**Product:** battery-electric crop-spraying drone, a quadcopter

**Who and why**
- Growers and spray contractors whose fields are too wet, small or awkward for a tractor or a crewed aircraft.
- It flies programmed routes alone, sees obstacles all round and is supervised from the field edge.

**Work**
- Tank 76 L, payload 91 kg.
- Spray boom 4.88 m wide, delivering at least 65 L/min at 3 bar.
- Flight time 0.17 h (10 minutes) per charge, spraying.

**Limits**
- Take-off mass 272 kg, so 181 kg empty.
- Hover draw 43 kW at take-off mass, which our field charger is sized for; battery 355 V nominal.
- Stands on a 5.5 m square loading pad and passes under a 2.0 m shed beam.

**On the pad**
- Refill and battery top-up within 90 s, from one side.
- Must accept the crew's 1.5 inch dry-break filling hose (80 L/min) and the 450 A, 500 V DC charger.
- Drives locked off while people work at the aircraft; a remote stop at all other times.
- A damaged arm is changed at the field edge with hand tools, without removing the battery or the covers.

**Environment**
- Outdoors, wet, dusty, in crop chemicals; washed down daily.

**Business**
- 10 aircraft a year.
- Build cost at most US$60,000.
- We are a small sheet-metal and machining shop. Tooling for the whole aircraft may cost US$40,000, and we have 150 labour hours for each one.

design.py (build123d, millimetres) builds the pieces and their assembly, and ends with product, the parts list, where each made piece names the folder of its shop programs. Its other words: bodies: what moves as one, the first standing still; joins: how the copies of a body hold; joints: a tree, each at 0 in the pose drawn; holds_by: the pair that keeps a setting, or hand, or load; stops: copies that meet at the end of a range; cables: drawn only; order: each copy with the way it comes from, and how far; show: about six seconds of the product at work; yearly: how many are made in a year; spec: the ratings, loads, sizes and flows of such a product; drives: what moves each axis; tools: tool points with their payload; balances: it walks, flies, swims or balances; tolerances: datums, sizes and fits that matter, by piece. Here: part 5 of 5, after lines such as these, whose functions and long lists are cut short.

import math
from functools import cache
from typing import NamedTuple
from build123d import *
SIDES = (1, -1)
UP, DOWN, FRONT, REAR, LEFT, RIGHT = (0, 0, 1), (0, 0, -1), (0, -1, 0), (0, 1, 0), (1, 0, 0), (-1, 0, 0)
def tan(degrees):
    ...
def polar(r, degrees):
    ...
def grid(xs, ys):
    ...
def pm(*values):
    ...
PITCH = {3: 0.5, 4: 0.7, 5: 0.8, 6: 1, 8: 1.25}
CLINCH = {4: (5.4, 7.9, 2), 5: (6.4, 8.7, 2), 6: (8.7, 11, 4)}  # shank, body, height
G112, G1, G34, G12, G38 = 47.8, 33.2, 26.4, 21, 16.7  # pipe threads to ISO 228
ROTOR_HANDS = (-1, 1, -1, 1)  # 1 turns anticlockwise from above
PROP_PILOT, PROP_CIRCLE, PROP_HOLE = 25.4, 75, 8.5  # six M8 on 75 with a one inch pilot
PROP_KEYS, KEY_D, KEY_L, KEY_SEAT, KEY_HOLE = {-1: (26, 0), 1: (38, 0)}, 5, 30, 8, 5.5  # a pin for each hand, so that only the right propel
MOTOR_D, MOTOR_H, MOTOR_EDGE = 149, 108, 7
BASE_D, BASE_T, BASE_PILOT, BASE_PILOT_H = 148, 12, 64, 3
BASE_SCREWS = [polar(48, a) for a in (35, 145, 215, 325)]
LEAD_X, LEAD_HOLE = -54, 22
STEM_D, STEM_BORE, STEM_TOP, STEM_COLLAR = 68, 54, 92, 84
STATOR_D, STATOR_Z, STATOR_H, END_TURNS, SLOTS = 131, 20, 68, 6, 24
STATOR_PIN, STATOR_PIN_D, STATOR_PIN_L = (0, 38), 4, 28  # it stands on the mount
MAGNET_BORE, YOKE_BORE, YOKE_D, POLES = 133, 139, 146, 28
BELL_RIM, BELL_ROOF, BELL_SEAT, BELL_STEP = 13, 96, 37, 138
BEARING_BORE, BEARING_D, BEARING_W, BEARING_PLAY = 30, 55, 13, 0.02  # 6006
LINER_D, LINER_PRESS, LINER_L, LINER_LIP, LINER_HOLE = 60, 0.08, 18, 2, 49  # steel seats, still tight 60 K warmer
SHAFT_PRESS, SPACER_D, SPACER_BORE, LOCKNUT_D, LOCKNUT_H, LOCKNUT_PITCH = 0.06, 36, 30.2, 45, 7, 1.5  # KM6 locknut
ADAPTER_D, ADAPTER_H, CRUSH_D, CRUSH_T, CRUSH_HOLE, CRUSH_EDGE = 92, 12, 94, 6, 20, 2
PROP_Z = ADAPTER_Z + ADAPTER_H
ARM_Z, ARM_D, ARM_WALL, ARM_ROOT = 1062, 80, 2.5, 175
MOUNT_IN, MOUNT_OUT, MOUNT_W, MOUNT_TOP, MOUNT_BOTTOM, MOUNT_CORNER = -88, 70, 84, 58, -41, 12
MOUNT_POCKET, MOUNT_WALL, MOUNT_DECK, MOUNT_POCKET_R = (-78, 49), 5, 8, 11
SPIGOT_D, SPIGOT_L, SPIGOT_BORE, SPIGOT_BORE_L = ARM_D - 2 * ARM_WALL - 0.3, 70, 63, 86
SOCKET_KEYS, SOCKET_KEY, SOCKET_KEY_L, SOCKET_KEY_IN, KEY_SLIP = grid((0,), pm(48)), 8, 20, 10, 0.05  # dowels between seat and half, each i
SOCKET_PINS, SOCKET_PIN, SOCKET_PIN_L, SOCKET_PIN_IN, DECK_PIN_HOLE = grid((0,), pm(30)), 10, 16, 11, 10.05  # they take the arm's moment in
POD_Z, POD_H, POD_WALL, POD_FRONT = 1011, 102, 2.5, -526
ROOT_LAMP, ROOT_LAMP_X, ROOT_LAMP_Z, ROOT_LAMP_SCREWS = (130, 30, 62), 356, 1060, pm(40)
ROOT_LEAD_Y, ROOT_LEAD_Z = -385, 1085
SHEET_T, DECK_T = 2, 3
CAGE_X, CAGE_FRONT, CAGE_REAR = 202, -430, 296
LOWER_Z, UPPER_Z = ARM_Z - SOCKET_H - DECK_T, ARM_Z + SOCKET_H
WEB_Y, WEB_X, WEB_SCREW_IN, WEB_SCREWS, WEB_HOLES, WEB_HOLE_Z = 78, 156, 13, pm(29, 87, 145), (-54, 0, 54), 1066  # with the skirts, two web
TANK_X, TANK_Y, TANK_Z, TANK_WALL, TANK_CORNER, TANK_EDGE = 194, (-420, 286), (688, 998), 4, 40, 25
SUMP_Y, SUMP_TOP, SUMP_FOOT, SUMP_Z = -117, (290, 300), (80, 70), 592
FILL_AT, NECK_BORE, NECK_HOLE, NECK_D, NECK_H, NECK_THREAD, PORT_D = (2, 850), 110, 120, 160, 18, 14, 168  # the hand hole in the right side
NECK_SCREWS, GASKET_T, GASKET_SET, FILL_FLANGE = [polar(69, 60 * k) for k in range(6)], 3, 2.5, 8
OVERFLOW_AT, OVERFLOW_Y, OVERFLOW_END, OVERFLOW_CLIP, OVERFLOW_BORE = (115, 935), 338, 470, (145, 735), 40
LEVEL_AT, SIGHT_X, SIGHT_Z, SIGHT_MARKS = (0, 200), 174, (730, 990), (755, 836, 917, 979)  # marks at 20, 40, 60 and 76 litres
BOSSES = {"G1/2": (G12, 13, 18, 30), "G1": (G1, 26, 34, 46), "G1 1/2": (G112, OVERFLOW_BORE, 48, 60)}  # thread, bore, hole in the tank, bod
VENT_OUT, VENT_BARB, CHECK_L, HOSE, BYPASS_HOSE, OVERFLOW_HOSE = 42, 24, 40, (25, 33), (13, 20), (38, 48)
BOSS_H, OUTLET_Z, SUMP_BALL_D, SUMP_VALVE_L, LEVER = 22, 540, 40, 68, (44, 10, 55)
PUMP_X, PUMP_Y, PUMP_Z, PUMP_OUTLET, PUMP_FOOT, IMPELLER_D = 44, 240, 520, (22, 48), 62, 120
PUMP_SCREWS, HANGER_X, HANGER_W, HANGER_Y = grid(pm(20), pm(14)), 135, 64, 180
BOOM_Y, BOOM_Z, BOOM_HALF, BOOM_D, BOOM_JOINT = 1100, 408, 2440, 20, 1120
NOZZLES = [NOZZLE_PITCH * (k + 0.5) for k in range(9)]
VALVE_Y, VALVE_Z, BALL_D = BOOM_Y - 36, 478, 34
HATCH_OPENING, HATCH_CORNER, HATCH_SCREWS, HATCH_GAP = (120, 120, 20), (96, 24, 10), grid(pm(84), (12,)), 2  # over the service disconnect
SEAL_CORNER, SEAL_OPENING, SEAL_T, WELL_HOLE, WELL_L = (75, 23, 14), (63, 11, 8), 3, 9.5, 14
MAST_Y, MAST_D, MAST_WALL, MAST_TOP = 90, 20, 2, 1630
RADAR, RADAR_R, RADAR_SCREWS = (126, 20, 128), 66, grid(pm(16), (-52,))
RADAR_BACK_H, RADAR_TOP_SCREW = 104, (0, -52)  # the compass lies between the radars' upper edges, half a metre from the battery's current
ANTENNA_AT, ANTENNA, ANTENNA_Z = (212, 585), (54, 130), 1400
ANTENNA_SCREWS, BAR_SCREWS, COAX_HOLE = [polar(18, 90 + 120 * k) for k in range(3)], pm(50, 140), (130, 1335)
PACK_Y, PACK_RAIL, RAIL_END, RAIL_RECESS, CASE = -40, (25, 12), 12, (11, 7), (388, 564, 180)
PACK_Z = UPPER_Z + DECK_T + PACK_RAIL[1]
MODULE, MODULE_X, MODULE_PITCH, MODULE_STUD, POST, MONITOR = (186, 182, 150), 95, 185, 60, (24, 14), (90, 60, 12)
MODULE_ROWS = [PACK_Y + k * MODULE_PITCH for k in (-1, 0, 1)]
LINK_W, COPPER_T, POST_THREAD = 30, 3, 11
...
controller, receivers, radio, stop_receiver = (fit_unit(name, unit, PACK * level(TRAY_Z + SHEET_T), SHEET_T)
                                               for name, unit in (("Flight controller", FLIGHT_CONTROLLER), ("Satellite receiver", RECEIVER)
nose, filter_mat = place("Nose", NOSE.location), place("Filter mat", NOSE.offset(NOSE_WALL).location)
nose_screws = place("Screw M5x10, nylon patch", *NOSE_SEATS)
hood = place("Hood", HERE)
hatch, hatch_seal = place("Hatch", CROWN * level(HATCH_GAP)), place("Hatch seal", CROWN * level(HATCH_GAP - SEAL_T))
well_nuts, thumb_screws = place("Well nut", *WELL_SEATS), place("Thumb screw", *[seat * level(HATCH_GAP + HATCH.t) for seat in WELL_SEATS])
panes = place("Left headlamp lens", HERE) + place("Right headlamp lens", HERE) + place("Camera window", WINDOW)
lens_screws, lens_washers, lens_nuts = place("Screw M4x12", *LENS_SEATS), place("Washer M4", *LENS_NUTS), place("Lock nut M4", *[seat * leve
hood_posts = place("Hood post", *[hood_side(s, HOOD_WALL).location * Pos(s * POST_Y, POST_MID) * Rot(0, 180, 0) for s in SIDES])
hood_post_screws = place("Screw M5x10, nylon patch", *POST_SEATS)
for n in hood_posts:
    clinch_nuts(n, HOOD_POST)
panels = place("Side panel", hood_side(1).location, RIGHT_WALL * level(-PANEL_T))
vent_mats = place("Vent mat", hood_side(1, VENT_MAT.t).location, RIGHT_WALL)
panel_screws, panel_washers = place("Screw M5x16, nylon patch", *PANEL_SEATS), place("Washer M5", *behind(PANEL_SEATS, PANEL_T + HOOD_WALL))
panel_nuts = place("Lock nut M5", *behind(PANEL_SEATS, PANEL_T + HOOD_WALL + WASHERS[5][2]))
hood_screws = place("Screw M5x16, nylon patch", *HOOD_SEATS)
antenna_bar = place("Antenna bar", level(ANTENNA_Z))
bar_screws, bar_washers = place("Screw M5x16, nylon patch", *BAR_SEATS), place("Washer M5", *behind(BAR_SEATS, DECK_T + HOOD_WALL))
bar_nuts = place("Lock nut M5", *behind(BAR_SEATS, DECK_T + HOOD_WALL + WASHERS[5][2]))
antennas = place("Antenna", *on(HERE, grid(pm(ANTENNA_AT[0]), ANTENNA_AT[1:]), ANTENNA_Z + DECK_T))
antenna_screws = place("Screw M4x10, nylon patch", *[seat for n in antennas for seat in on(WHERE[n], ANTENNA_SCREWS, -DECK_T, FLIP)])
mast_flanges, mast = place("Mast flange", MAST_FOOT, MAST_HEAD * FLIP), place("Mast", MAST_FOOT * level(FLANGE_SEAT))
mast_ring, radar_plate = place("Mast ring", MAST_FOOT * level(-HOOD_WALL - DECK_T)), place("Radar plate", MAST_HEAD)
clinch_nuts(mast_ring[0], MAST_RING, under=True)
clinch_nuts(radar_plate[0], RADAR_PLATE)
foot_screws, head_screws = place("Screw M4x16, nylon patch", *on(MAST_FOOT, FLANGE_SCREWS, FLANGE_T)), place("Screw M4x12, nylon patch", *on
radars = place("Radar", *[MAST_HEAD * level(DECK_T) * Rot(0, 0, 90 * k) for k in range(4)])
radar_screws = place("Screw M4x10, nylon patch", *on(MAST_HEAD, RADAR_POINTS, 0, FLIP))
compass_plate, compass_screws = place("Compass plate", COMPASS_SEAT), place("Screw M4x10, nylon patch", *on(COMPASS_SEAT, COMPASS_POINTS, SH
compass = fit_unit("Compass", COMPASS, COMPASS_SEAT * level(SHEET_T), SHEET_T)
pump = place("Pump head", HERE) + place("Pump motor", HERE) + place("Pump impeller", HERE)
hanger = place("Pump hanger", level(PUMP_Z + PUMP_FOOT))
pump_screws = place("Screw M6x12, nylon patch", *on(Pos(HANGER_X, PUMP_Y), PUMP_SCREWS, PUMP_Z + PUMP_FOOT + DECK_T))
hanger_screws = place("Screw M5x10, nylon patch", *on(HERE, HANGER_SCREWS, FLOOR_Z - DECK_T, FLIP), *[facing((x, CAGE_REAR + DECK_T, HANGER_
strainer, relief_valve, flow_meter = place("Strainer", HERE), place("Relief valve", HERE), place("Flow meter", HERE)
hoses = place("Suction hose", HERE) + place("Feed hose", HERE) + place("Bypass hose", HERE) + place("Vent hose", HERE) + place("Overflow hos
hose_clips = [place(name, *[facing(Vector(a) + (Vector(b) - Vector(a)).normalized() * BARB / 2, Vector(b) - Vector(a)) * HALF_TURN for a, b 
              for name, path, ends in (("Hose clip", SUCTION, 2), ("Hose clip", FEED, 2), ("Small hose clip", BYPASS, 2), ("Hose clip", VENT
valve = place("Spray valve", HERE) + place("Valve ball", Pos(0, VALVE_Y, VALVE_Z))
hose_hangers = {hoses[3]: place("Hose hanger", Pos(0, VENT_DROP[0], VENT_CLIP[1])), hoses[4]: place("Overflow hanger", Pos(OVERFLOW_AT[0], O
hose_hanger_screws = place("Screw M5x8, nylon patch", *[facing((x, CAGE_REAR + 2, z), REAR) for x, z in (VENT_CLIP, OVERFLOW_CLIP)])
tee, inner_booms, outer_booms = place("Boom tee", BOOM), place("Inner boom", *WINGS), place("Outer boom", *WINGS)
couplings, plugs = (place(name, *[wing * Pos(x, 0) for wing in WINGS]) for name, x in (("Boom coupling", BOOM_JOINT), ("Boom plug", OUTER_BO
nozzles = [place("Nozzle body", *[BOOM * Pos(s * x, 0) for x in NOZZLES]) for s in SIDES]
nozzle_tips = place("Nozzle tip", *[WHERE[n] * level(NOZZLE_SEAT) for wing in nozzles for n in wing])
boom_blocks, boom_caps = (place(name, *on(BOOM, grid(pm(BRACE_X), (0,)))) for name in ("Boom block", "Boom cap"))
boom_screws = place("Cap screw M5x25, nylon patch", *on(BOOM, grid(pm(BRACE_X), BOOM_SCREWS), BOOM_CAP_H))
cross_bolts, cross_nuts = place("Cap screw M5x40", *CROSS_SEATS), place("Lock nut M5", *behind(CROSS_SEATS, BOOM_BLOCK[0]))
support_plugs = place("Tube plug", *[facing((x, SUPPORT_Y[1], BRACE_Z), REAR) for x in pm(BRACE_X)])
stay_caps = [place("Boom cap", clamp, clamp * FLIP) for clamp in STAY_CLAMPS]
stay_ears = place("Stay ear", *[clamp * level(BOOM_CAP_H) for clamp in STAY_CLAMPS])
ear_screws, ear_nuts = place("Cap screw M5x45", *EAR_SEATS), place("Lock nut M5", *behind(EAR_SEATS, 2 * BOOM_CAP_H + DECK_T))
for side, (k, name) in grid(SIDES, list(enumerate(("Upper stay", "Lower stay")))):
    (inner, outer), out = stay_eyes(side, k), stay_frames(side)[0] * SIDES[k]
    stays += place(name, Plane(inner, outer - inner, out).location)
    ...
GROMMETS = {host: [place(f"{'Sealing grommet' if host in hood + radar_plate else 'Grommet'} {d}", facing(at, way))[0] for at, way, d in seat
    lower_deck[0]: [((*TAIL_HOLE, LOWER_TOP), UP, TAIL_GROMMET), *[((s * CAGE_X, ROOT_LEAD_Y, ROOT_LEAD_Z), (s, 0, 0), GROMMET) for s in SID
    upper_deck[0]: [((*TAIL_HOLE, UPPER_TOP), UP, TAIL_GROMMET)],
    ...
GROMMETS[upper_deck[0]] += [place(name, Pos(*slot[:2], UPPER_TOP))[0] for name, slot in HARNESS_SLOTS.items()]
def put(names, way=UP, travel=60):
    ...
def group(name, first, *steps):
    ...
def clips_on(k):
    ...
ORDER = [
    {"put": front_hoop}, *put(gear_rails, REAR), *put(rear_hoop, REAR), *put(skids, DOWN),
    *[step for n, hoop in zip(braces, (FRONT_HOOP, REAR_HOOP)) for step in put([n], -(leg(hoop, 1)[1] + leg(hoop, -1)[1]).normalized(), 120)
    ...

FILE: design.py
ORDER[:0] = [step for k, n in enumerate(hoses) for step in group(f"hose {k + 1}", [n], clips_on(k), put(hose_hangers[n], DOWN, 320) if n in hose_hangers else [])]

JOINS = [
    *[[a, b, "weld"] for a in skids + gear_rails + supports for b in front_hoop + rear_hoop], [braces[0], front_hoop[0], "weld"], [braces[1], rear_hoop[0], "weld"],
    *[[cap, skids[k // 2], "glue"] for k, cap in enumerate(skid_caps)],
    *[[n, rear_hoop[0], "weld"] for n in stay_lugs],
    *[[n, host, "press"] for host, fittings in [*CLINCHED.items(), *GROMMETS.items()] for n in fittings], *[[n, tray[0], "press"] for n in standoffs],
    *[[n, floor[0], "glue"] for n in tank_pads], *[[n, lower_deck[0], "glue"] for n in top_pads], *[[n, upper_deck[0], "glue"] for n in hood_washers],
    *[[n, host, "glue"] for host, pads in SIDE_PADS_ON.items() for n in pads],
    *[[n, hood[0], "glue"] for n in mast_ring + mast_flanges[:1] + panes],  # bedded against rain in elastic sealant that is drawn without thickness
    *[[n, tank[0], "weld"] for n in [*bosses.values(), *neck]],  # by spinning
    *[[pin, half, "press"] for half, pins in [*socket_pins.items(), *socket_keys.items()] for pin in pins], *[[n, hood[0], "press"] for n in well_nuts],
    *[[a, b, "glue"] for a, b in [*zip(bay_wall, lower_deck), *zip(terminal_seal, terminal_mat), *zip(hatch_seal, hatch), *grid(lid_liners + air_dam, lid), *grid(dam_cheeks, hood)]],
    *[[a, b, "glue"] for a, b in [*zip(mounts, arms), *zip(pods, arms), *zip(stators, bases), *zip(magnets, bells), *grid(mast_flanges, mast)]],
    *[[a, b, "glue"] for a, b in [*zip(vent_mats, panels), *zip(filter_mat, nose), *zip(bay_mat, bay_cover)]],  # adhesive hook-and-loop tape, so that a mat peels off for washing
    *[[a, b, "press"] for a, b in [*zip(stator_pins, bases), *zip(shafts, bells), *zip(key_pins, bells), *zip(support_plugs, supports)]],
    *[[n, seat, "press"] for rings, seats in ((liners, bases), (inner_rings, shafts)) for pair, seat in zip(rings, seats) for n in pair],  # the shaft is drawn at 30 and ground 0 to 0.013 over
    *[[rings[1], seats[1], "glue"] for rings, seats in zip(outer_rings, liners)],  # retaining compound holds the lower bearing, which takes the thrust
    *[[hose, barb, "press"] for hose, barbs in zip(hoses, (sump_valve[:1] + strainer, flow_meter + valve[:1], relief_valve + return_valve, vent_valve, overflow_valve)) for barb in barbs],
    *[[n, hose, "clamp"] for hose, clips in zip(hoses, hose_clips) for n in clips], *[[clips[0], hose, "clamp"] for hose, clips in hose_hangers.items()],
    *[[a, b, "crimp"] for a, b in [*grid(tee, inner_booms), *zip(couplings, inner_booms), *zip(couplings, outer_booms), *zip(plugs, outer_booms)]],  # a nut squeezes an olive on each tube, and can be undone
    *[[n, (inner if x < BOOM_JOINT else outer), "clamp"] for wing, inner, outer in zip(nozzles, inner_booms, outer_booms) for n, x in zip(wing, NOZZLES)],
]


# ---- Cables: one line each, without lugs, ties, the plugs at the motors, the arms' roots and the hood, or the slack that lets these come off


def cable(d, finish, *corners):
    """Straight runs between the corners, with bends of a little over three diameters."""
    p = [Vector(c) for c in corners]
    ways = [(b - a).normalized() for a, b in zip(p, p[1:])]
    through = [(p[0], ways[0])]
    for at, a, b in zip(p[1:], ways, ways[1:]):
        angle, radius = a.get_angle(b), 3.2 * d
        if angle > 0.5:
            start, inward = at - a * radius * tan(angle / 2), (b - a * a.dot(b)).normalized()
            count = math.ceil(angle / 50)
            for k in range(count + 1):
                c, s = polar(1, angle * k / count)
                through.append((start + a * radius * s + inward * radius * (1 - c), a * c + inward * s))
    through.append((p[-1], ways[-1]))
    return {"d": d, "finish": finish, "through": [["airframe", [round(v, 1) for v in at], [round(v, 3) for v in way]] for at, way in through]}


def spot(base, *point):
    return (base * Pos(*point)).position


def socket(unit, name, out=0):
    """A unit's socket, or a point that far in front of it."""
    at, way, _ = UNITS[unit][0].sockets[name]
    return spot(WHERE[unit], Vector(at) + Vector(way) * (SOCKET_OUT + out))


def into(unit, name, out):
    return socket(unit, name, out), socket(unit, name)


def from_board(name, z):
    x, y = {**BUS_SOCKETS, **LOAD_SOCKETS, **SUPPLY_SOCKETS}[name]
    return spot(BOARD_AT, x, y, BOARD_Z + BOARD[2]), spot(BOARD_AT, x, y, z)


def above(point, z):
    return point.X, point.Y, z


def signal(*corners):
    return cable(4.5, "black rubber", *corners)


def rising(unit, name, z):
    """From a socket on top of a unit, up to a level."""
    return socket(unit, name), above(socket(unit, name), z)


def forward(side, lane):
    """Past the service disconnect and through the air dam, in one of four lanes on each side."""
    return [(side * (DAM_HOLE[0] + 9 * (lane - 1.5)), y, DAM_HOLE[1]) for y in (-190, FAN_Y - 22)]


def down_the_tail(k, top, bottom):
    """One of six leads through the grommets of both decks."""
    (x, y), (u, v) = TAIL_HOLE, polar(12, 60 * k)
    return (x + u, y + v, top), (x + u, y + v, bottom)


def tail_lead(name, k, z, bottom, *rest):
    return signal(*from_board(name, z), *down_the_tail(k, z, bottom), *rest)


def arm_cables(k):
    motor, arm, inverter = MOTORS[k], ARMS[k], inverters[k]

    def inboard(name, y, z):
        end = socket(inverter, name)
        aside = y * math.copysign(1, end.X * end.Y)
        turn = spot(arm, max((abs(end.X) + 36) * math.sqrt(2) + aside, (WEB_Y + 10) * math.sqrt(2) - aside), y, end.Z - ARM_Z)
        return spot(arm, ARM_TIP - SPIGOT_L, y, z), spot(arm, ARM_ROOT + 60, y, z), turn, (end.X, turn.Y, end.Z), end

    leads = [cable(d, finish, spot(motor, LEAD_X + x, y, STATOR_Z - END_TURNS), spot(motor, LEAD_X + x, y, z - MOUNT_TOP), *inboard(name, y, z))
             for name, d, finish, x, y, z in (("U", 7, ORANGE, 5, 4, -14), ("V", 7, ORANGE, 5, -4, -6), ("W", 7, ORANGE, -4, 4, 3), ("hall", 4, "black rubber", -4, -5, 8))]
    lamp = WHERE[nav_lamps[k]]
    leads.append(cable(3, "black rubber", spot(lamp, 0, 0, -12), spot(lamp, 0, 0, -26), spot(MOUNTS[k], -60, -14, 4), *inboard("lamp", -14, 4)))
    screw = (BASE_SCREWS[1][0], BASE_SCREWS[1][1] - 9)
    leads.append(cable(5, "green rubber", spot(MOUNTS[k], *screw, MOUNT_TOP - MOUNT_DECK - 2), spot(MOUNTS[k], *screw, -4), *inboard("earth", 14, -4)))
    front, side = socket(inverter, "plus").Y < 0, math.copysign(1, WHERE[inverter].position.X)
    for name, finish, z in (("plus", "red rubber", WEB_HOLE_Z + 5), ("minus", "black rubber", WEB_HOLE_Z - 5)):
        start, end, x = socket(BOX, f"{name} {k + 1}"), socket(inverter, name), side * (WEB_HOLES[2] - 12)
        way = [(start.X, DROP_Y - 18, start.Z), *[(x, y, z) for y in (DROP_Y - 18, -WEB_Y - 50)], socket(inverter, name, 45)] if front else [(p.X, DROP_Y - 5, p.Z) for p in (start, end)]
        leads.append(cable(8, finish, start, *way, end))
    x, end = -66 - 5 * k, socket(inverter, "control")
    lane = [(side * WEB_HOLES[2], y, z) for y, z in ((WEB_Y + 70, BAY_Z), (WEB_Y + 20, WEB_HOLE_Z + 14), (-WEB_Y - 20, WEB_HOLE_Z + 14), (-WEB_Y - 70, BAY_Z))] * front
    return leads + [signal(*rising(controller[0], f"inverter {k + 1}", 1420), (x, DROP_Y + 14, 1420), (x, DROP_Y + 14, BAY_Z), *lane, above(end, BAY_Z), end)]


def from_skirt(name, start, turn_y, x, z, rise_y):
    """From the right skirt through the rear web's middle hole and over the vent valve, then up to the contactor box."""
    end = socket(BOX, name)
    return start, (start[0] + 30, *start[1:]), (x, turn_y, z), (x, rise_y, z), (end.X, rise_y, end.Z), end


ORANGE, BAY_Z, BOX, INLET_BACK = "orange rubber", UPPER_Z - 12, contactor_box[0], 36 - CAGE_X
PLUG_Y, PLUG_Z, MONITOR_Z = PACK_Y + TOWERS[0], LID_Z + 26, MODULE_TOP + MONITOR[2] + 1.6
RADAR_BACKS = [(spot(WHERE[n], 0, -38, 80), spot(WHERE[n], 0, -16, 80)) for n in radars]

# Rails. HV: six modules in series, 355 V (403 V full), 120 A in hover, 270 A peak. The service disconnect under the roof hatch, with its 630 A fuse, parts the string in the middle; the pack socket
#   takes both ends, and 70 mm2 runs on to the contactor box (main contactors, precharge, current sensor, branch fuses under a cover). The key-operated master switch opens both poles of the converters'
#   feed (6 A fuse): with it off nothing draws current and every contactor is open. The disconnect's interlock is looped through the module monitors and the pack socket to the box,
#   which opens every contactor before the disconnect's blades part. The stop button and the stop receiver each open the contactors' coil circuit;
#   the receiver does so when the ground crew's stop is pressed, and the button, which locks, keeps the drives dead while the aircraft is filled and charged.
#   Charge inlet: 403 V, 450 A for a top-up of 60 s, on 70 mm2 through two contactors of its own, which close only on the pilot's signal and with the main ones open.
#   Neither pole touches the frame, and the box's isolation monitor watches that. Earth: the inlet's pin and the battery's lid each have a lead to a stud on a deck; decks, cage, hanger
#   and battery case meet on bare faces; each rotor motor has an earth lead to its inverter, and the pump motor an earth core.
# 24 V: two isolated converters of 300 W, each behind a 2 A fuse of its own in the contactor box, and each with five current-limited outputs: one battery fan (6 A, run by the modules' thermistors), the signal board's avionics rail
#   (2 A) and its load rail (3 A), each joined there by diodes, the flight controller (two inputs) and the contactor coils (two inputs). Either converter alone keeps the aircraft flying.
# Rotor motors: inverters 1 to 4 (100 A peak), each on 16 mm2 behind a 100 A fuse, and each with a control lead of its own from the flight controller; three 10 mm2 phases and a Hall and
#   thermistor cable inside each arm. Navigation lamps: the inverters' lamp outputs. No axis has a brake of its own; after a drive failure the inverters brake the other rotors.
# Pump motor: pump inverter (12 A), behind a 16 A fuse in the contactor box. Spray valve, headlamps and root lamps: fused switches on the signal board's load rail, worked by the flight controller.
# Three CAN buses at 250 kbit/s, with 24 V and a fuse for each socket. On the avionics rail, navigation: receivers, radio, contactor box and module monitors; and ranging: radars, compass, camera control.
#   On the load rail, spray: pump, flow meter, level sensor, which stops the ground pump over the radio at 76 litres. Video: 100 Mbit/s Ethernet from the camera to the radio.
CABLES = [
    *[lead for k in range(4) for lead in arm_cables(k)],
    *[cable(16, ORANGE, (x, PLUG_Y + PLUG[1] / 2, PLUG_Z), (x, PLUG_Y + 45, PLUG_Z), *rising(BOX, name, PLUG_Z)[::-1]) for name, x in (("pack plus", 12), ("pack minus", -12))],
    *[cable(16, ORANGE, *from_skirt(name, (INLET_BACK, y, INLET_AT[1]), y, socket(BOX, name).X, WEB_HOLE_Z + 1, DROP_Y + 2)) for name, y in (("charge plus", 12), ("charge minus", -12))],
    signal(*from_skirt("pilot", (INLET_BACK, 0, INLET_AT[1] + 19), 0, -7, WEB_HOLE_Z + 15, DROP_Y - 14)),
    cable(7, ORANGE, *from_skirt("master", (DECK_T + 38 - CAGE_X, *MASTER_AT), 30, 0, WEB_HOLE_Z + 15, DROP_Y - 14)),
    signal(*from_skirt("stop", (40 - CAGE_X, *STOP_AT), -30, 7, WEB_HOLE_Z + 15, DROP_Y - 14)),
    signal(*rising(stop_receiver[0], "loop", 1402), *rising(BOX, "remote stop", 1402)[::-1]),
    *[cable(3, "black rubber", (s * 60, y0 + 20, MONITOR_Z), (s * 60, y1 - 20, MONITOR_Z)) for s in SIDES for y0, y1 in zip(MODULE_ROWS, MODULE_ROWS[1:])],
    *[cable(3, "black rubber", (s * 60, y + end * 22, MONITOR_Z), (s * TOWER[0] / 2, y + end * 30, MONITOR_Z + 3))
      for y, end in ((MODULE_ROWS[2], 1), (MODULE_ROWS[0], -1)) for s in SIDES],  # to the pack socket, and to the disconnect's interlock
    signal((PLUG[0] / 2, PLUG_Y, PLUG_Z), (60, PLUG_Y, PLUG_Z), *rising(BOX, "monitor", PLUG_Z)[::-1]),
    signal(*from_board("battery", 1384), (30, 170, 1384), *rising(BOX, "bus", 1384)[::-1]),

    *[cable(6, ORANGE, start := socket(BOX, f"converter {k + 1}"), (socket(n, "in").X, start.Y, start.Z), *rising(n, "in", start.Z)[::-1]) for k, n in enumerate(converters)],
    *[lead for k, (n, s) in enumerate(zip(converters, SIDES)) for lead in (
        cable(6, "red rubber", *rising(n, "board", 1430), *from_board(f"converter {k + 1}", 1430)[::-1]),
        signal(*rising(n, "controller", 1438 + 6 * k), *rising(controller[0], f"converter {k + 1}", 1438 + 6 * k)[::-1]),
        signal(*rising(n, "coils", socket(BOX, f"coils {k + 1}").Z), socket(BOX, f"coils {k + 1}")),
        cable(4, "black rubber", *rising(n, "fan", 1452), (s * 100, -100, 1452), *forward(s, 0), (s * MODULE_X, FAN_Y - 36, 1350), (s * MODULE_X, FAN_Y - 36, PACK_Z + FAN_Z + FAN[1] / 2)))],
    cable(8, ORANGE, *rising(BOX, "pump", 1300), *down_the_tail(0, 1300, 960), *into(pump_inverter[0], "supply", 40)),
    cable(9, ORANGE, *into(pump_inverter[0], "motor", 106)[::-1], (-30, 275, 625), (130, 275, 625), (PUMP_X + 149, PUMP_Y, 625), (PUMP_X + 149, PUMP_Y, PUMP_Z + 60)),
    tail_lead("pump", 1, 1384, 985, *into(pump_inverter[0], "bus", 70)),
    tail_lead("flow meter", 2, 1396, 800, (-40, RELIEF_END + 30, 680), (-40, RELIEF_END + 30, PRESSURE_Z), (OUTLET_X - 44, RELIEF_END + 30, PRESSURE_Z)),
    tail_lead("valve", 3, 1414, 760, (-20, 500, 680), (OUTLET_X - 14, 560, PRESSURE_Z + 16), (OUTLET_X - 14, 735, PRESSURE_Z + 16), (-14, 950, VALVE_Z + 18), (0, 1005, VALVE_Z + 36), (0, VALVE_Y - 26, VALVE_Z + 36)),
    tail_lead("height radar", 4, 1403, LEVEL_Z, (-166, 260, LEVEL_Z), *into(height_radar[0], "bus", 40)),
    tail_lead("level", 5, 1390, LEVEL_Z, (-60, LEVEL_AT[1], LEVEL_Z), (-13, LEVEL_AT[1], LEVEL_Z)),
    *[signal(*from_board(name, z), *rising(n, port, z)[::-1]) for name, n, port, z in (
        *[(name, controller[0], name, 1380) for name in ("spray bus", "navigation bus", "ranging bus", "switch lines")],
        ("radio", radio[0], "bus", 1389), ("receiver 1", receivers[0], "bus", 1386), ("receiver 2", receivers[1], "bus", 1386))],
    *[signal(*start, *forward(s, lane), (socket(n, port).X, -425, 1374), *into(n, port, 61)) for start, n, port, s, lane in (
        (from_board("headlamp 1", 1396), headlamps[0], "lead", 1, 2), (from_board("headlamp 2", 1396), headlamps[1], "lead", -1, 2),
        (from_board("camera", 1408), camera[0], "lead", 1, 1), ((*rising(radio[0], "video", 1398), (-100, -140, 1398)), camera[0], "video", -1, 1))],
    *[signal(*from_board(f"root lamp {k + 1}", 1402), (s * 80 - 20, -80, 1402), *forward(s, 3), (s * 160, -430, 1350), (s * 160, -430, ROOT_LEAD_Z), (s * 183, ROOT_LEAD_Y, ROOT_LEAD_Z), (s * 270, ROOT_LEAD_Y, ROOT_LEAD_Z),
             (s * 335, -465, ROOT_LAMP_Z), (s * 335, POD_FRONT + ROOT_LAMP[1], ROOT_LAMP_Z)) for k, s in enumerate(SIDES)],
    signal(*from_board("mast", 1425), (0, MAST_Y, 1450), (0, MAST_Y, MAST_TOP + 50), (0, MAST_Y - 38, MAST_TOP + 50)),
    *[cable(3, "black rubber", a[0], a[1], b[1], b[0]) for a, b in zip(RADAR_BACKS, RADAR_BACKS[1:])],
    cable(3, "black rubber", spot(WHERE[radars[-1]], 0, -38, 88), spot(WHERE[radars[-1]], 0, 0, 88), socket(compass[0], "bus")),
    *[cable(4, "black rubber", *rising(n, "antenna", 1376), (s * COAX_HOLE[0], 260, 1376), (s * COAX_HOLE[0], 440, COAX_HOLE[1] + 2), (s * COAX_HOLE[0], 550, COAX_HOLE[1] - 2),
            (s * ANTENNA_AT[0], ANTENNA_AT[1], 1365), (s * ANTENNA_AT[0], ANTENNA_AT[1], ANTENNA_Z + DECK_T)) for n, s in zip(receivers, SIDES)],
    cable(6, "green rubber", (INLET_BACK, 0, INLET_AT[1] - 19), (INLET_BACK + 20, 0, INLET_AT[1] - 19), (INLET_STUD[0] - 2, INLET_STUD[1] + 7, LOWER_TOP + 3)),
    cable(6, "green rubber", (-200, PACK_Y + 5, LID_Z + 5), (EARTH_STUD[0], PACK_Y + 40, LID_Z + 5.5), (EARTH_STUD[0], 280, LID_Z + 5.5), (EARTH_STUD[0], EARTH_STUD[1] - 7, UPPER_TOP + 3)),
]


# ---- Pieces

HOOD_GREEN, POD_GREEN, LIGHT_GREY, MID_GREY, DARK_GREY = "#2e4d25 paint", "#26361a paint", "#b0b0ae plastic", "#767776 paint", "#454643 paint"
BLACK, ANODISED, BRIGHT = "#171515 paint", "black anodised", "aluminium"
AL, SHEET_AL = "aluminium 6061-T6", "aluminium 5052-H32"
MADE = {
    (AL, MID_GREY): ["Front hoop", "Rear hoop", "Skid", "Skid cap", "Gear rail", "Front brace", "Rear brace", "Boom support", "Stay lug", "Arm", "Motor mount"],
    (AL, ANODISED): ["Motor base", "Rotor bell", "Crush plate", "Mast", "Mast flange", "Gear saddle", "Boom block", "Boom cap"],
    (AL, BRIGHT): ["Propeller adapter", "Pillar", "Battery rail"],
    ("aluminium 7075-T6", ANODISED): ["Socket half", "Socket seat", "Arm cap"],
    ("alloy steel 42CrMo4", "zinc steel"): ["Rotor shaft"],
    ("steel C45", "blackened steel"): ["Bearing spacer", "Bearing liner"],
    ("stainless steel 316", "stainless steel"): ["Inner boom", "Outer boom", "Upper stay", "Lower stay"],
    (SHEET_AL, DARK_GREY): ["Tank floor", "Bulkhead", "Rear bulkhead", "Cage side", "Right cage side", "Lower deck", "Upper deck", "Frame web", "Lamp wall", "Bay cover", "Radar plate", "Compass plate"],
    (SHEET_AL, MID_GREY): ["Mount cover", "Pump hanger", "Stay ear"],
    (SHEET_AL, "#8d8f8e paint"): ["Side panel"],
    (SHEET_AL, POD_GREEN): ["Antenna bar"],
    (SHEET_AL, HOOD_GREEN): ["Hatch"],
    (SHEET_AL, BRIGHT): ["Battery case", "Battery lid", "Avionics tray", "Mast ring", "Hood post"],
    ("copper", "copper"): ["Module link", "End link"],
    ("rubber EPDM", "black rubber"): ["Tank pad", "Cross pad", "Hood washer", "Fill gasket"],
    ("foam", "#14130f foam"): ["Top pad", "Side pad", "End pad", "Vent mat", "Filter mat", "Bay mat", "Bay wall", "Terminal mat", "Terminal seal", "Lid liner", "Air dam", "Dam cheek", "Hatch seal"],
    ("ASA", LIGHT_GREY): ["Nose", "Left ribbed side", "Right ribbed side"],
    ("PA6", HOOD_GREEN): ["Hood"],
    ("HDPE", "#b08a45 plastic"): ["Tank"],
    ("PA12", POD_GREEN): ["Left lamp pod", "Right lamp pod"],
    ("resin", "#fff6e6 plastic"): ["Left headlamp lens", "Right headlamp lens"],
    ("acrylic", "clear"): ["Camera window"],
    ("FR4", "green"): ["Signal board"],
}
STANDARD = {  # stainless against the spray; a screw without a lock nut has a nylon patch as its thread lock
    **{name: f"{'ISO7380' if name.startswith('Screw') else 'ISO4762'} {name.split(',')[0].split()[-1]}" for name in PLACES if name.startswith(("Screw M", "Cap screw M"))},
    **{f"Lock nut M{d}": f"ISO10511 M{d}" for d in LOCK_NUTS}, **{f"Clinch nut M{d}": f"CLINCH M{d}" for d in CLINCH}, **{f"Washer M{d}": f"ISO7089 M{d}" for d in WASHERS},
    "Propeller bolt, nylon patch": "ISO7380 M8x65", "Socket pin": f"ISO2338 {SOCKET_PIN}x{SOCKET_PIN_L}", "Socket key": f"ISO2338 {SOCKET_KEY}x{SOCKET_KEY_L}",
    "Key pin": f"ISO2338 {KEY_D}x{KEY_L}", "Stator pin": f"ISO2338 {STATOR_PIN_D}x{STATOR_PIN_L}", "Standoff": "STANDOFF M3x8", "Lamp nut": "ISO4035 M12x1.5",
}


def thread(d, start, end, male=False, pitch=None):
    return {"male": male, "d": d, "pitch": pitch or PITCH[d], "from": list(start), "to": list(end)}


def threads(d, points, z0=0, z1=UNIT_THREAD):
    return [thread(d, (*p, z0), (*p, z1)) for p in points]


def pipe(d, start, way, male=False):
    return thread(d, start, Vector(start) + Vector(way) * PIPE_THREAD, male, 2.309 if d >= G1 else 1.814)


def bought(name, finish, material, grams, tapped=None):
    if isinstance(tapped, Unit):
        tapped = threads(tapped.thread, tapped.holes)
    return {"bought": name, "finish": finish, "material": material, "grams": grams, **({"threads": tapped} if tapped else {})}


MOTOR_NAME = "frameless outrunner motor 131 x 68, 24 slots 28 poles, N42SH magnets, 400 V, 55 N m, 22 kW peak, Hall encoder and thermistor"
BEARING_NAME, PUMP_NAME = "ball bearing 6006-2RS 30x55x13", "brushless motor 400 V 3 kW with Hall encoder, close-coupled centrifugal pump 84 L/min at 4 bar"
VALVE_NAME = "motorised ball valve DN20, 24 V 10 W gear motor with encoder, fails shut"
SUMP_NAME = "three-way L-port ball valve G1 with two 25 mm barbs, lever and friction seats"
PLASTIC, GLASS_PP, CASED = "black plastic", "PP-GF30", "aluminium"
NAV_THREAD = [thread(12, (0, 0, 0), (0, 0, -12), True, 1.5)]
TOWER_THREADS = threads(8, grid(pm(TERMINAL_X), (0,)), POST[1], POST[1] - POST_THREAD) + threads(4, [(u, TOWER_Y + v) for u, v in TOWER_SCREWS], TOWER_H, TOWER_H - UNIT_THREAD)
BOUGHT = {
    "Stator": bought(MOTOR_NAME, "copper", "electrical steel and copper", 4000),
    "Magnet ring": bought(MOTOR_NAME, "nickel", "steel and NdFeB", 1370),
    "Bearing inner ring": bought(BEARING_NAME, "steel", "bearing steel", 42),
    "Bearing outer ring": bought(BEARING_NAME, "steel", "bearing steel", 76),
    "Wave spring": {**bought("wave spring washer for 55 mm bearings, free height 4.5, 170 N at 3", "steel", "spring steel", 3), "flexible": True},
    "Shaft locknut": bought("locknut KMK6 M30x1.5, self-locking", "steel", "steel", 45, [thread(BEARING_BORE, (0, 0, 0), (0, 0, -LOCKNUT_H), pitch=LOCKNUT_PITCH)]),
    **{f"Propeller {hand}": bought(f"carbon propeller 72 x 34 in, two blades, {hand}", "#232424 plastic", "carbon fibre epoxy", 2000) for hand in ("CW", "CCW")},
    "Inverter": bought("motor inverter 400 V 100 A, CAN, IP67, with a fin tunnel and two sealed blowers of its own, 7 W/K", BLACK, CASED, 1750, INVERTER),
    "Pump inverter": bought("motor inverter 400 V 12 A, CAN, IP67", BLACK, CASED, 650, PUMP_INVERTER),
    "Contactor box": bought("contactor box 450 V 450 A, IP67: two main and two charge contactors, precharge, current sensor, isolation monitor, four 100 A and four small branch fuses, battery protection", PLASTIC, "PBT-GF30 V0", 3700),
    "Converter": bought("isolated DC-DC converter 400 V to 24 V 300 W, IP67, five current-limited outputs", BLACK, CASED, 520),
    "Battery module": bought("lithium battery module 16S 59.2 V 25.6 Ah 1516 Wh, 8 mOhm, 20 C charge, sealed cells with air ducts, with protection and thermistor", "#35506e plastic", "lithium cells", 9000,
                             threads(6, MODULE_FEET, 0, 12) + threads(8, grid((0,), pm(MODULE_STUD)), MODULE[2] + POST[1], MODULE[2] + POST[1] - POST_THREAD)),
    "Lifting eye": bought("lifting eye bolt DIN 580 M6, 75 kg", "stainless steel", "stainless steel 316", 45, [thread(6, (0, 0, 0), (0, 0, -13), True)]),
    "Damper": bought("silicone vibration mount 14 x 28, M4, 3 N/mm", "black rubber", "silicone with steel ends", 8, threads(4, [(0, 0)], 0, 9) + threads(4, [(0, 0)], DAMPER_H, DAMPER_H - 9)),
    "Service disconnect": bought("service disconnect 450 V with 630 A fuse and interlock, IP67", "orange plastic", "PBT-GF30 V0", 520, TOWER_THREADS),
    "Pack socket": bought("two-pole battery socket and plug 450 V 450 A with signal pins, touch-proof, IP67", "orange plastic", "PBT-GF30 V0", 380, TOWER_THREADS),
    "Charge inlet": bought("DC charge socket 500 V 450 A with earth, pilot and sprung cap, IP67", PLASTIC, "PBT-GF30 V0", 400, threads(4, CONTROL_SCREWS)),
    "Stop receiver": bought("radio emergency stop receiver 24 V 2 W, two safety contacts, built-in antenna, IP67", "#d8b512 plastic", "PC-ABS", 130, STOP_RECEIVER),
    "Stop button": bought("emergency stop button 22 mm with key release, two NC contacts, 24 V", "red plastic", "PA6", 55, [thread(22, (0, 0, 0), (0, 0, -14), True, 1)]),
    "Stop button nut": bought("ring nut M22x1", PLASTIC, "PA6", 3, [thread(22, (0, 0, 0), (0, 0, 6), pitch=1)]),
    "Master switch": bought("two-pole key switch 22 mm, 450 V DC 6 A, IP67", PLASTIC, "PA6", 90, [thread(22, (0, 0, 0), (0, 0, 14), True, 1)]),
    "Fan": bought("fan 172 x 150 x 51, 24 V 140 W, speed input, IP68", PLASTIC, "PBT-GF30", 800, threads(4, FAN_SCREWS)),
    "Flight controller": bought("flight controller with three IMUs and barometer, two supply inputs, seven CAN ports, 24 V 6 W, IP67", BLACK, CASED, 300, FLIGHT_CONTROLLER),
    "Satellite receiver": bought("RTK GNSS receiver 24 V 2 W", BLACK, CASED, 90, RECEIVER),
    "Compass": bought("three-axis compass sensor 24 V 0.5 W, CAN, IP67", "#c8c8c8 plastic", "ASA", 35, COMPASS),
    "Radio": bought("telemetry and video radio, 20 Mbit/s, CAN and Ethernet, 24 V 8 W, with built-in antenna", PLASTIC, "PC-ABS", 170, RADIO),

    "Antenna": bought("helical GNSS antenna", "#1b2415 plastic", "ASA", 110, threads(4, ANTENNA_SCREWS)),
    "Radar": bought("obstacle radar sensor 24 V 3 W", "#c8c8c8 plastic", "PBT-GF30", 290, threads(4, RADAR_SCREWS) + threads(4, [RADAR_TOP_SCREW], RADAR_BACK_H, RADAR_BACK_H - UNIT_THREAD)),
    "Height radar": bought("radar altimeter sensor 24 V 2 W", PLASTIC, "PBT-GF30", 140, HEIGHT_RADAR),
    "Camera": bought("camera 24 V 3 W, H.264 over Ethernet, CAN control", BLACK, CASED, 120, CAMERA),
    "Headlamp": bought("LED lamp 24 V 10 W", "white plastic", CASED, 190, HEADLAMP),
    "Root lamp": bought("LED work lamp 24 V 10 W, IP67", "#fffdf0 plastic", CASED, 240, threads(4, grid(ROOT_LAMP_SCREWS, (0,)), -ROOT_LAMP[2] / 2, UNIT_THREAD - ROOT_LAMP[2] / 2)),
    "Red lamp": bought("LED navigation lamp, red, 24 V 1 W", "#f0200c plastic", "PC", 25, NAV_THREAD),
    "Green lamp": bought("LED navigation lamp, green, 24 V 1 W", "#2fb573 plastic", "PC", 25, NAV_THREAD),
    "Pump head": bought(PUMP_NAME, PLASTIC, GLASS_PP, 650, [pipe(G1, (PUMP_X - 12, PUMP_Y, PUMP_Z), LEFT), pipe(G1, (OUTLET_X, OUTLET_Y, PRESSURE_Z), FRONT)]),
    "Pump motor": bought(PUMP_NAME, "#4a4c43 paint", CASED, 3200, threads(6, [(HANGER_X + u, PUMP_Y + v) for u, v in PUMP_SCREWS], PUMP_Z + PUMP_FOOT, PUMP_Z + PUMP_FOOT - 12)),
    "Pump impeller": bought(PUMP_NAME, "stainless steel", "stainless steel 316", 550),
    "Strainer": bought("line strainer G1, 50 mesh", PLASTIC, GLASS_PP, 240, [pipe(G1, (PUMP_X - 12, PUMP_Y, PUMP_Z), LEFT, True)]),
    "Relief valve": bought("pressure relief valve G1, 4 bar, with an 8 L/min bleed for agitation", PLASTIC, GLASS_PP, 210, [pipe(G1, (OUTLET_X, OUTLET_Y, PRESSURE_Z), FRONT, True), pipe(G1, (OUTLET_X, RELIEF_END, PRESSURE_Z), FRONT)]),
    "Flow meter": bought("flow meter sensor G1, 24 V 1 W", PLASTIC, GLASS_PP, 220, [pipe(G1, (OUTLET_X, RELIEF_END, PRESSURE_Z), FRONT, True)]),
    "Spray valve": bought(VALVE_NAME, "#3c3e3a plastic", GLASS_PP, 420, [pipe(G34, (0, BOOM_Y, TEE_TOP), DOWN, True)]),
    "Valve ball": bought(VALVE_NAME, "stainless steel", "stainless steel 316", 100),
    **{f"Tank boss {size}": bought(f"spin-weld tank boss {size}", PLASTIC, "HDPE", grams, [pipe(BOSSES[size][0], (0, 0, BOSS_H), DOWN)]) for size, grams in zip(BOSSES, (12, 25, 35))},
    "Tank neck": bought("spin-weld access flange, 110 bore, with six M6 inserts", PLASTIC, "HDPE", 220, threads(6, NECK_SCREWS, NECK_H, NECK_H - NECK_THREAD)),
    "Sump valve": bought(SUMP_NAME, PLASTIC, GLASS_PP, 190, [pipe(G1, (0, 0, VALVE_TOP - OUTLET_Z), UP, True)]),
    "Sump ball": bought(SUMP_NAME, "#c0281e plastic", GLASS_PP, 40),
    "Vent valve": bought("float vent valve G1 with 25 mm barb", PLASTIC, GLASS_PP, 60, [pipe(G1, (0, 0, 0), DOWN, True)]),
    "Overflow valve": bought("angle relief valve G1 1/2 with 38 mm barb, opens at 0.02 bar, anti-siphon, with a vacuum breaker on its outlet", PLASTIC, GLASS_PP, 160, [pipe(G112, (0, 0, 0), DOWN, True)]),
    "Level sensor": bought("hydrostatic level sensor G1/2, 24 V 0.5 W, CAN, IP67", PLASTIC, GLASS_PP, 45, [pipe(G12, (0, 0, 0), DOWN, True)]),
    "Fill coupling": bought("dry-break fill coupling 1.5 in with an 80 L/min flow limiter, on a 160 flange", PLASTIC, GLASS_PP, 320),
    "Return valve": bought("spring check valve G1/2 with 13 mm barb, opens at 0.1 bar", PLASTIC, GLASS_PP, 35, [pipe(G12, (0, 0, 0), DOWN, True)]),
    **{name: bought(f"chemical hose {size[0]} x {size[1]}", "#d9d6c8 rubber", "rubber EPDM", grams)
       for name, size, grams in (("Suction hose", HOSE, 135), ("Feed hose", HOSE, 270), ("Bypass hose", BYPASS_HOSE, 85), ("Vent hose", HOSE, 290), ("Overflow hose", OVERFLOW_HOSE, 340))},
    **{f"Grommet {d}": bought(f"push-in cable grommet for a {d} mm hole", "black rubber", "rubber EPDM", round(d / 8, 1)) for d in (GROMMET, TAIL_GROMMET)},
    **{f"Sealing grommet {d}": bought(f"push-in sealing grommet for a {d} mm hole, IP67", "black rubber", "rubber EPDM", round(d / 8, 1)) for d in (COAX_GROMMET, GROMMET)},
    **{name: bought(f"push-on edge trim for 3 mm sheet, {2 * (w + h)} mm", "black rubber", "rubber EPDM", round((w + h) / 18)) for name, (_, _, w, h, _) in HARNESS_SLOTS.items()},
    "Tube plug": bought("push-in plug for 20 x 4 tube", "black rubber", "rubber EPDM", 4),
    "Hose clip": bought("worm hose clip 25-40", "stainless steel", "stainless steel 304", 18),
    "Small hose clip": bought("worm hose clip 16-27", "stainless steel", "stainless steel 304", 14),
    "Large hose clip": bought("worm hose clip 40-60", "stainless steel", "stainless steel 304", 22),
    "Hose hanger": bought("P-clip for 33 mm hose", "stainless steel", "stainless steel 304", 16),
    "Overflow hanger": bought("stand-off clip for 48 mm hose", "stainless steel", "stainless steel 304", 30),
    "Well nut": bought("rubber well nut M5 with brass insert, for a 9.5 mm hole", "black rubber", "rubber EPDM", 3, threads(5, [(0, 0)], HATCH_GAP, -WELL_L)),
    "Thumb screw": bought("flat knurled thumb screw DIN 653 M5x16", "stainless steel", "stainless steel 316", 12, [thread(5, (0, 0, 0), (0, 0, -16), True)]),
    "Boom tee": bought("compression tee 20 x G3/4 x 20", "stainless steel", "stainless steel 316", 400, [pipe(G34, (0, 0, TEE_TOP - BOOM_Z), DOWN)]),
    "Boom coupling": bought("compression coupling 20", "stainless steel", "stainless steel 316", 240),
    "Boom plug": bought("compression end cap 20", "#b9b9b6 plastic", GLASS_PP, 22),
    "Nozzle body": bought("clamp-on nozzle body for 20 mm tube, with diaphragm check valve", "#55574c plastic", "acetal (POM)", 35, [thread(G38, (0, 0, NOZZLE_SEAT), (0, 0, NOZZLE_SEAT - 8), True, 1.337)]),
    "Nozzle tip": bought("flat fan nozzle tip with cap, 4.2 L/min at 3 bar", "#b8b23a plastic", "acetal (POM)", 6, [thread(G38, (0, 0, 0), (0, 0, -8), pitch=1.337)]),
}
ROTOR_NAMES = ("front left rotor", "front right rotor", "rear right rotor", "rear left rotor")

product = {
    "name": "Crop spraying drone (electric quadcopter)",
    "yearly": 10,
    "pieces": {
        **{name: {"folder": name.lower().replace(" ", "_"), "material": material, "finish": finish} for (material, finish), names in MADE.items() for name in names},
        **{name: {"bought": size, "finish": "stainless steel", "material": "stainless steel 316"} for name, size in STANDARD.items()},
        **BOUGHT,
    },
    "bodies": {
        "airframe": front_hoop,
        **{name: [bells[k], magnets[k], shafts[k], spacers[k], locknuts[k], adapters[k], propellers[k], crush_plates[k], key_pins[k], *inner_rings[k], *prop_bolts[k]] for k, name in enumerate(ROTOR_NAMES)},
        "impeller": pump[2:],
        "ball": valve[1:],
        "sump ball": sump_valve[1:],
    },
    "joins": JOINS,
    "joints": [
        *[{"name": name, "type": "hinge", "on": "airframe", "moves": name, "at": list(spot(motor, 0, 0, MOTOR_H / 2)), "axis": [0, 0, hand]} for name, motor, hand in zip(ROTOR_NAMES, MOTORS, ROTOR_HANDS)],
        {"name": "pump", "type": "hinge", "on": "airframe", "moves": "impeller", "at": [PUMP_X + 90, PUMP_Y, PUMP_Z], "axis": RIGHT},
        {"name": "spray valve", "type": "hinge", "on": "airframe", "moves": "ball", "at": [0, VALVE_Y, VALVE_Z + 25], "axis": UP, "range": [0, 90]},
        {"name": "sump valve", "type": "hinge", "on": "airframe", "moves": "sump ball", "at": [-LEVER[0] / 2, SUMP_Y, OUTLET_Z], "axis": LEFT, "range": pm(-90), "holds_by": sump_valve},
    ],
    "stops": [{"joint": "sump valve", "at": at, "between": sump_valve} for at in pm(90)],
    "drives": [
        *[{"joint": name, "by": [stators[k], magnets[k]], "rated": 55, "peak": 95, "speed": 2200 * 6, "brake": False} for k, name in enumerate(ROTOR_NAMES)],
        {"joint": "pump", "by": pump[1:], "rated": 5.7, "peak": 10, "speed": 5000 * 6, "brake": False},
        {"joint": "spray valve", "by": valve, "rated": 2, "peak": 4, "speed": 180, "brake": False},
    ],
    "tools": [{"on": tank[0], "at": [0, sum(TANK_Y) / 2, TANK_Z[0]], "payload_kg": 91}],
    "balances": True,
    "tolerances": {
        "Motor base": {"general": "ISO 2768-mK", "datums": [[BASE_PILOT / 2 + 4, 0, 0], [SEAT_R, 0, BEARING_W / 2]], "features": [
            *[{"at": [SEAT_R, 0, z + BEARING_W / 2], "size": "H7", "position": 0.03, "ra": 1.6} for z in (0, UPPER_SEAT)],
            *[{"at": [SEAT_R - 1.5, 0, z], "place": 0.1} for z in LINER_Z],
            {"at": [STEM_D / 2, 0, STEM_TOP / 2], "size": "h7", "position": 0.05}, {"at": [BASE_PILOT / 2 - 0.03, 0, -1], "size": [-0.03, 0]}]},
        "Bearing liner": {"general": "ISO 2768-fH", "datums": [[LINER_R - 2, 0, 0], [LINER_R, 0, LINER_L / 2]], "features": [
            {"at": [LINER_R, 0, LINER_L / 2], "size": [0, 0.013]}, {"at": [RING_R, 0, LINER_L / 2], "size": "H6", "position": 0.02, "ra": 0.8}, {"at": [RING_R - 1.5, 0, LINER_LIP], "place": 0.05}]},
        "Bearing spacer": {"general": "ISO 2768-mK", "datums": [[SPACER_D / 2 - 1, 0, 0]], "features": [{"at": [SPACER_D / 2 - 1, 0, SPACER_L], "place": 0.05}]},
        "Rotor shaft": {"general": "ISO 2768-mK", "datums": [[BEARING_BORE / 2, 0, BEARING_W / 2], [PROP_CIRCLE / 2 + 6, 0, MOTOR_H]], "features": [
            *[{"at": [BEARING_BORE / 2, 0, z + BEARING_W / 2], "size": [0, 0.013], "ra": 0.8} for z in (0, UPPER_SEAT)],
            {"at": [SHAFT_SEAT, 0, BELL_ROOF + 6], "size": [0, 0.016], "position": 0.03}, {"at": [PROP_PILOT / 2 - 0.03, 0, PROP_Z + 10], "size": [-0.03, 0], "position": 0.05}]},
        "Rotor bell": {"general": "ISO 2768-mK", "datums": [[ADAPTER_D / 2 - 2, 0, MOTOR_H], [BELL_SEAT / 2, 0, BELL_ROOF + 6]], "features": [
            {"at": [BELL_SEAT / 2, 0, BELL_ROOF + 6], "size": "H7"}, {"at": [YOKE_D / 2 + 0.05, 0, STEM_TOP / 2], "size": "H7", "position": 0.05}]},
        "Motor mount": {"general": "ISO 2768-mK", "datums": [[BASE_PILOT / 2 + 4, 0, MOUNT_TOP]], "features": [{"at": [BASE_PILOT / 2, 0, MOUNT_TOP - 2], "size": "H7"}]},
        "Propeller adapter": {"general": "ISO 2768-mK", "datums": [[ADAPTER_D / 2 - 2, 0, 0]], "features": [{"at": [PROP_PILOT / 2, 0, ADAPTER_H / 2], "size": "H8"}]},
        "together": [["Lower deck", "Socket seat"], ["Upper deck", "Socket half"], ["Socket seat", "Socket half"]],
    },
    "cables": CABLES,
    "order": ORDER,
    "show": [
        {"light": True, "move": {"spray valve": 90}, "seconds": 0.5},
        {"move": {name: 720 for name in ROTOR_NAMES}, "seconds": 1.5},
        {"move": {**{name: 1440 for name in ROTOR_NAMES}, "pump": 1440, "spray valve": 0}, "seconds": 1, "steady": True},
        {"move": {**{name: 3600 for name in ROTOR_NAMES}, "pump": 5760}, "seconds": 3, "steady": True},
    ],
    "spec": {
        "grams": 181000,  # 272 kg at take-off, less 91 kg of liquid
        "size": [2 * BOOM_HALF, None, 1765],
        "volts": 355, "watts": 43000, "run_hours": 0.17, "use": "outdoor, wet", "rpm": 1700,
        "flows": [{"of": "water", "bar": 3, "in": [0, SUMP_Y, SUMP_Z + 2], "out": [NOZZLES[0], BOOM_Y, BOOM_Z + NOZZLE_SEAT], "open": {"spray valve": 0}, "shut": {"spray valve": 90}, "bore": 6},
                  {"of": "water", "bar": 0.05, "in": [0, SUMP_Y, SUMP_Z + 2], "out": [0, SUMP_Y - SUMP_VALVE_L / 2 - BARB + 2, OUTLET_Z], "open": {"sump valve": 90}, "shut": {"sump valve": 0}, "bore": 18},
                  {"of": "water", "bar": 0.05, "in": [OVERFLOW_AT[0], TANK_Y[1] - 2, OVERFLOW_AT[1]], "out": [OVERFLOW_AT[0], OVERFLOW_Y, OVERFLOW_END + 2], "bore": 32}],
    },
}
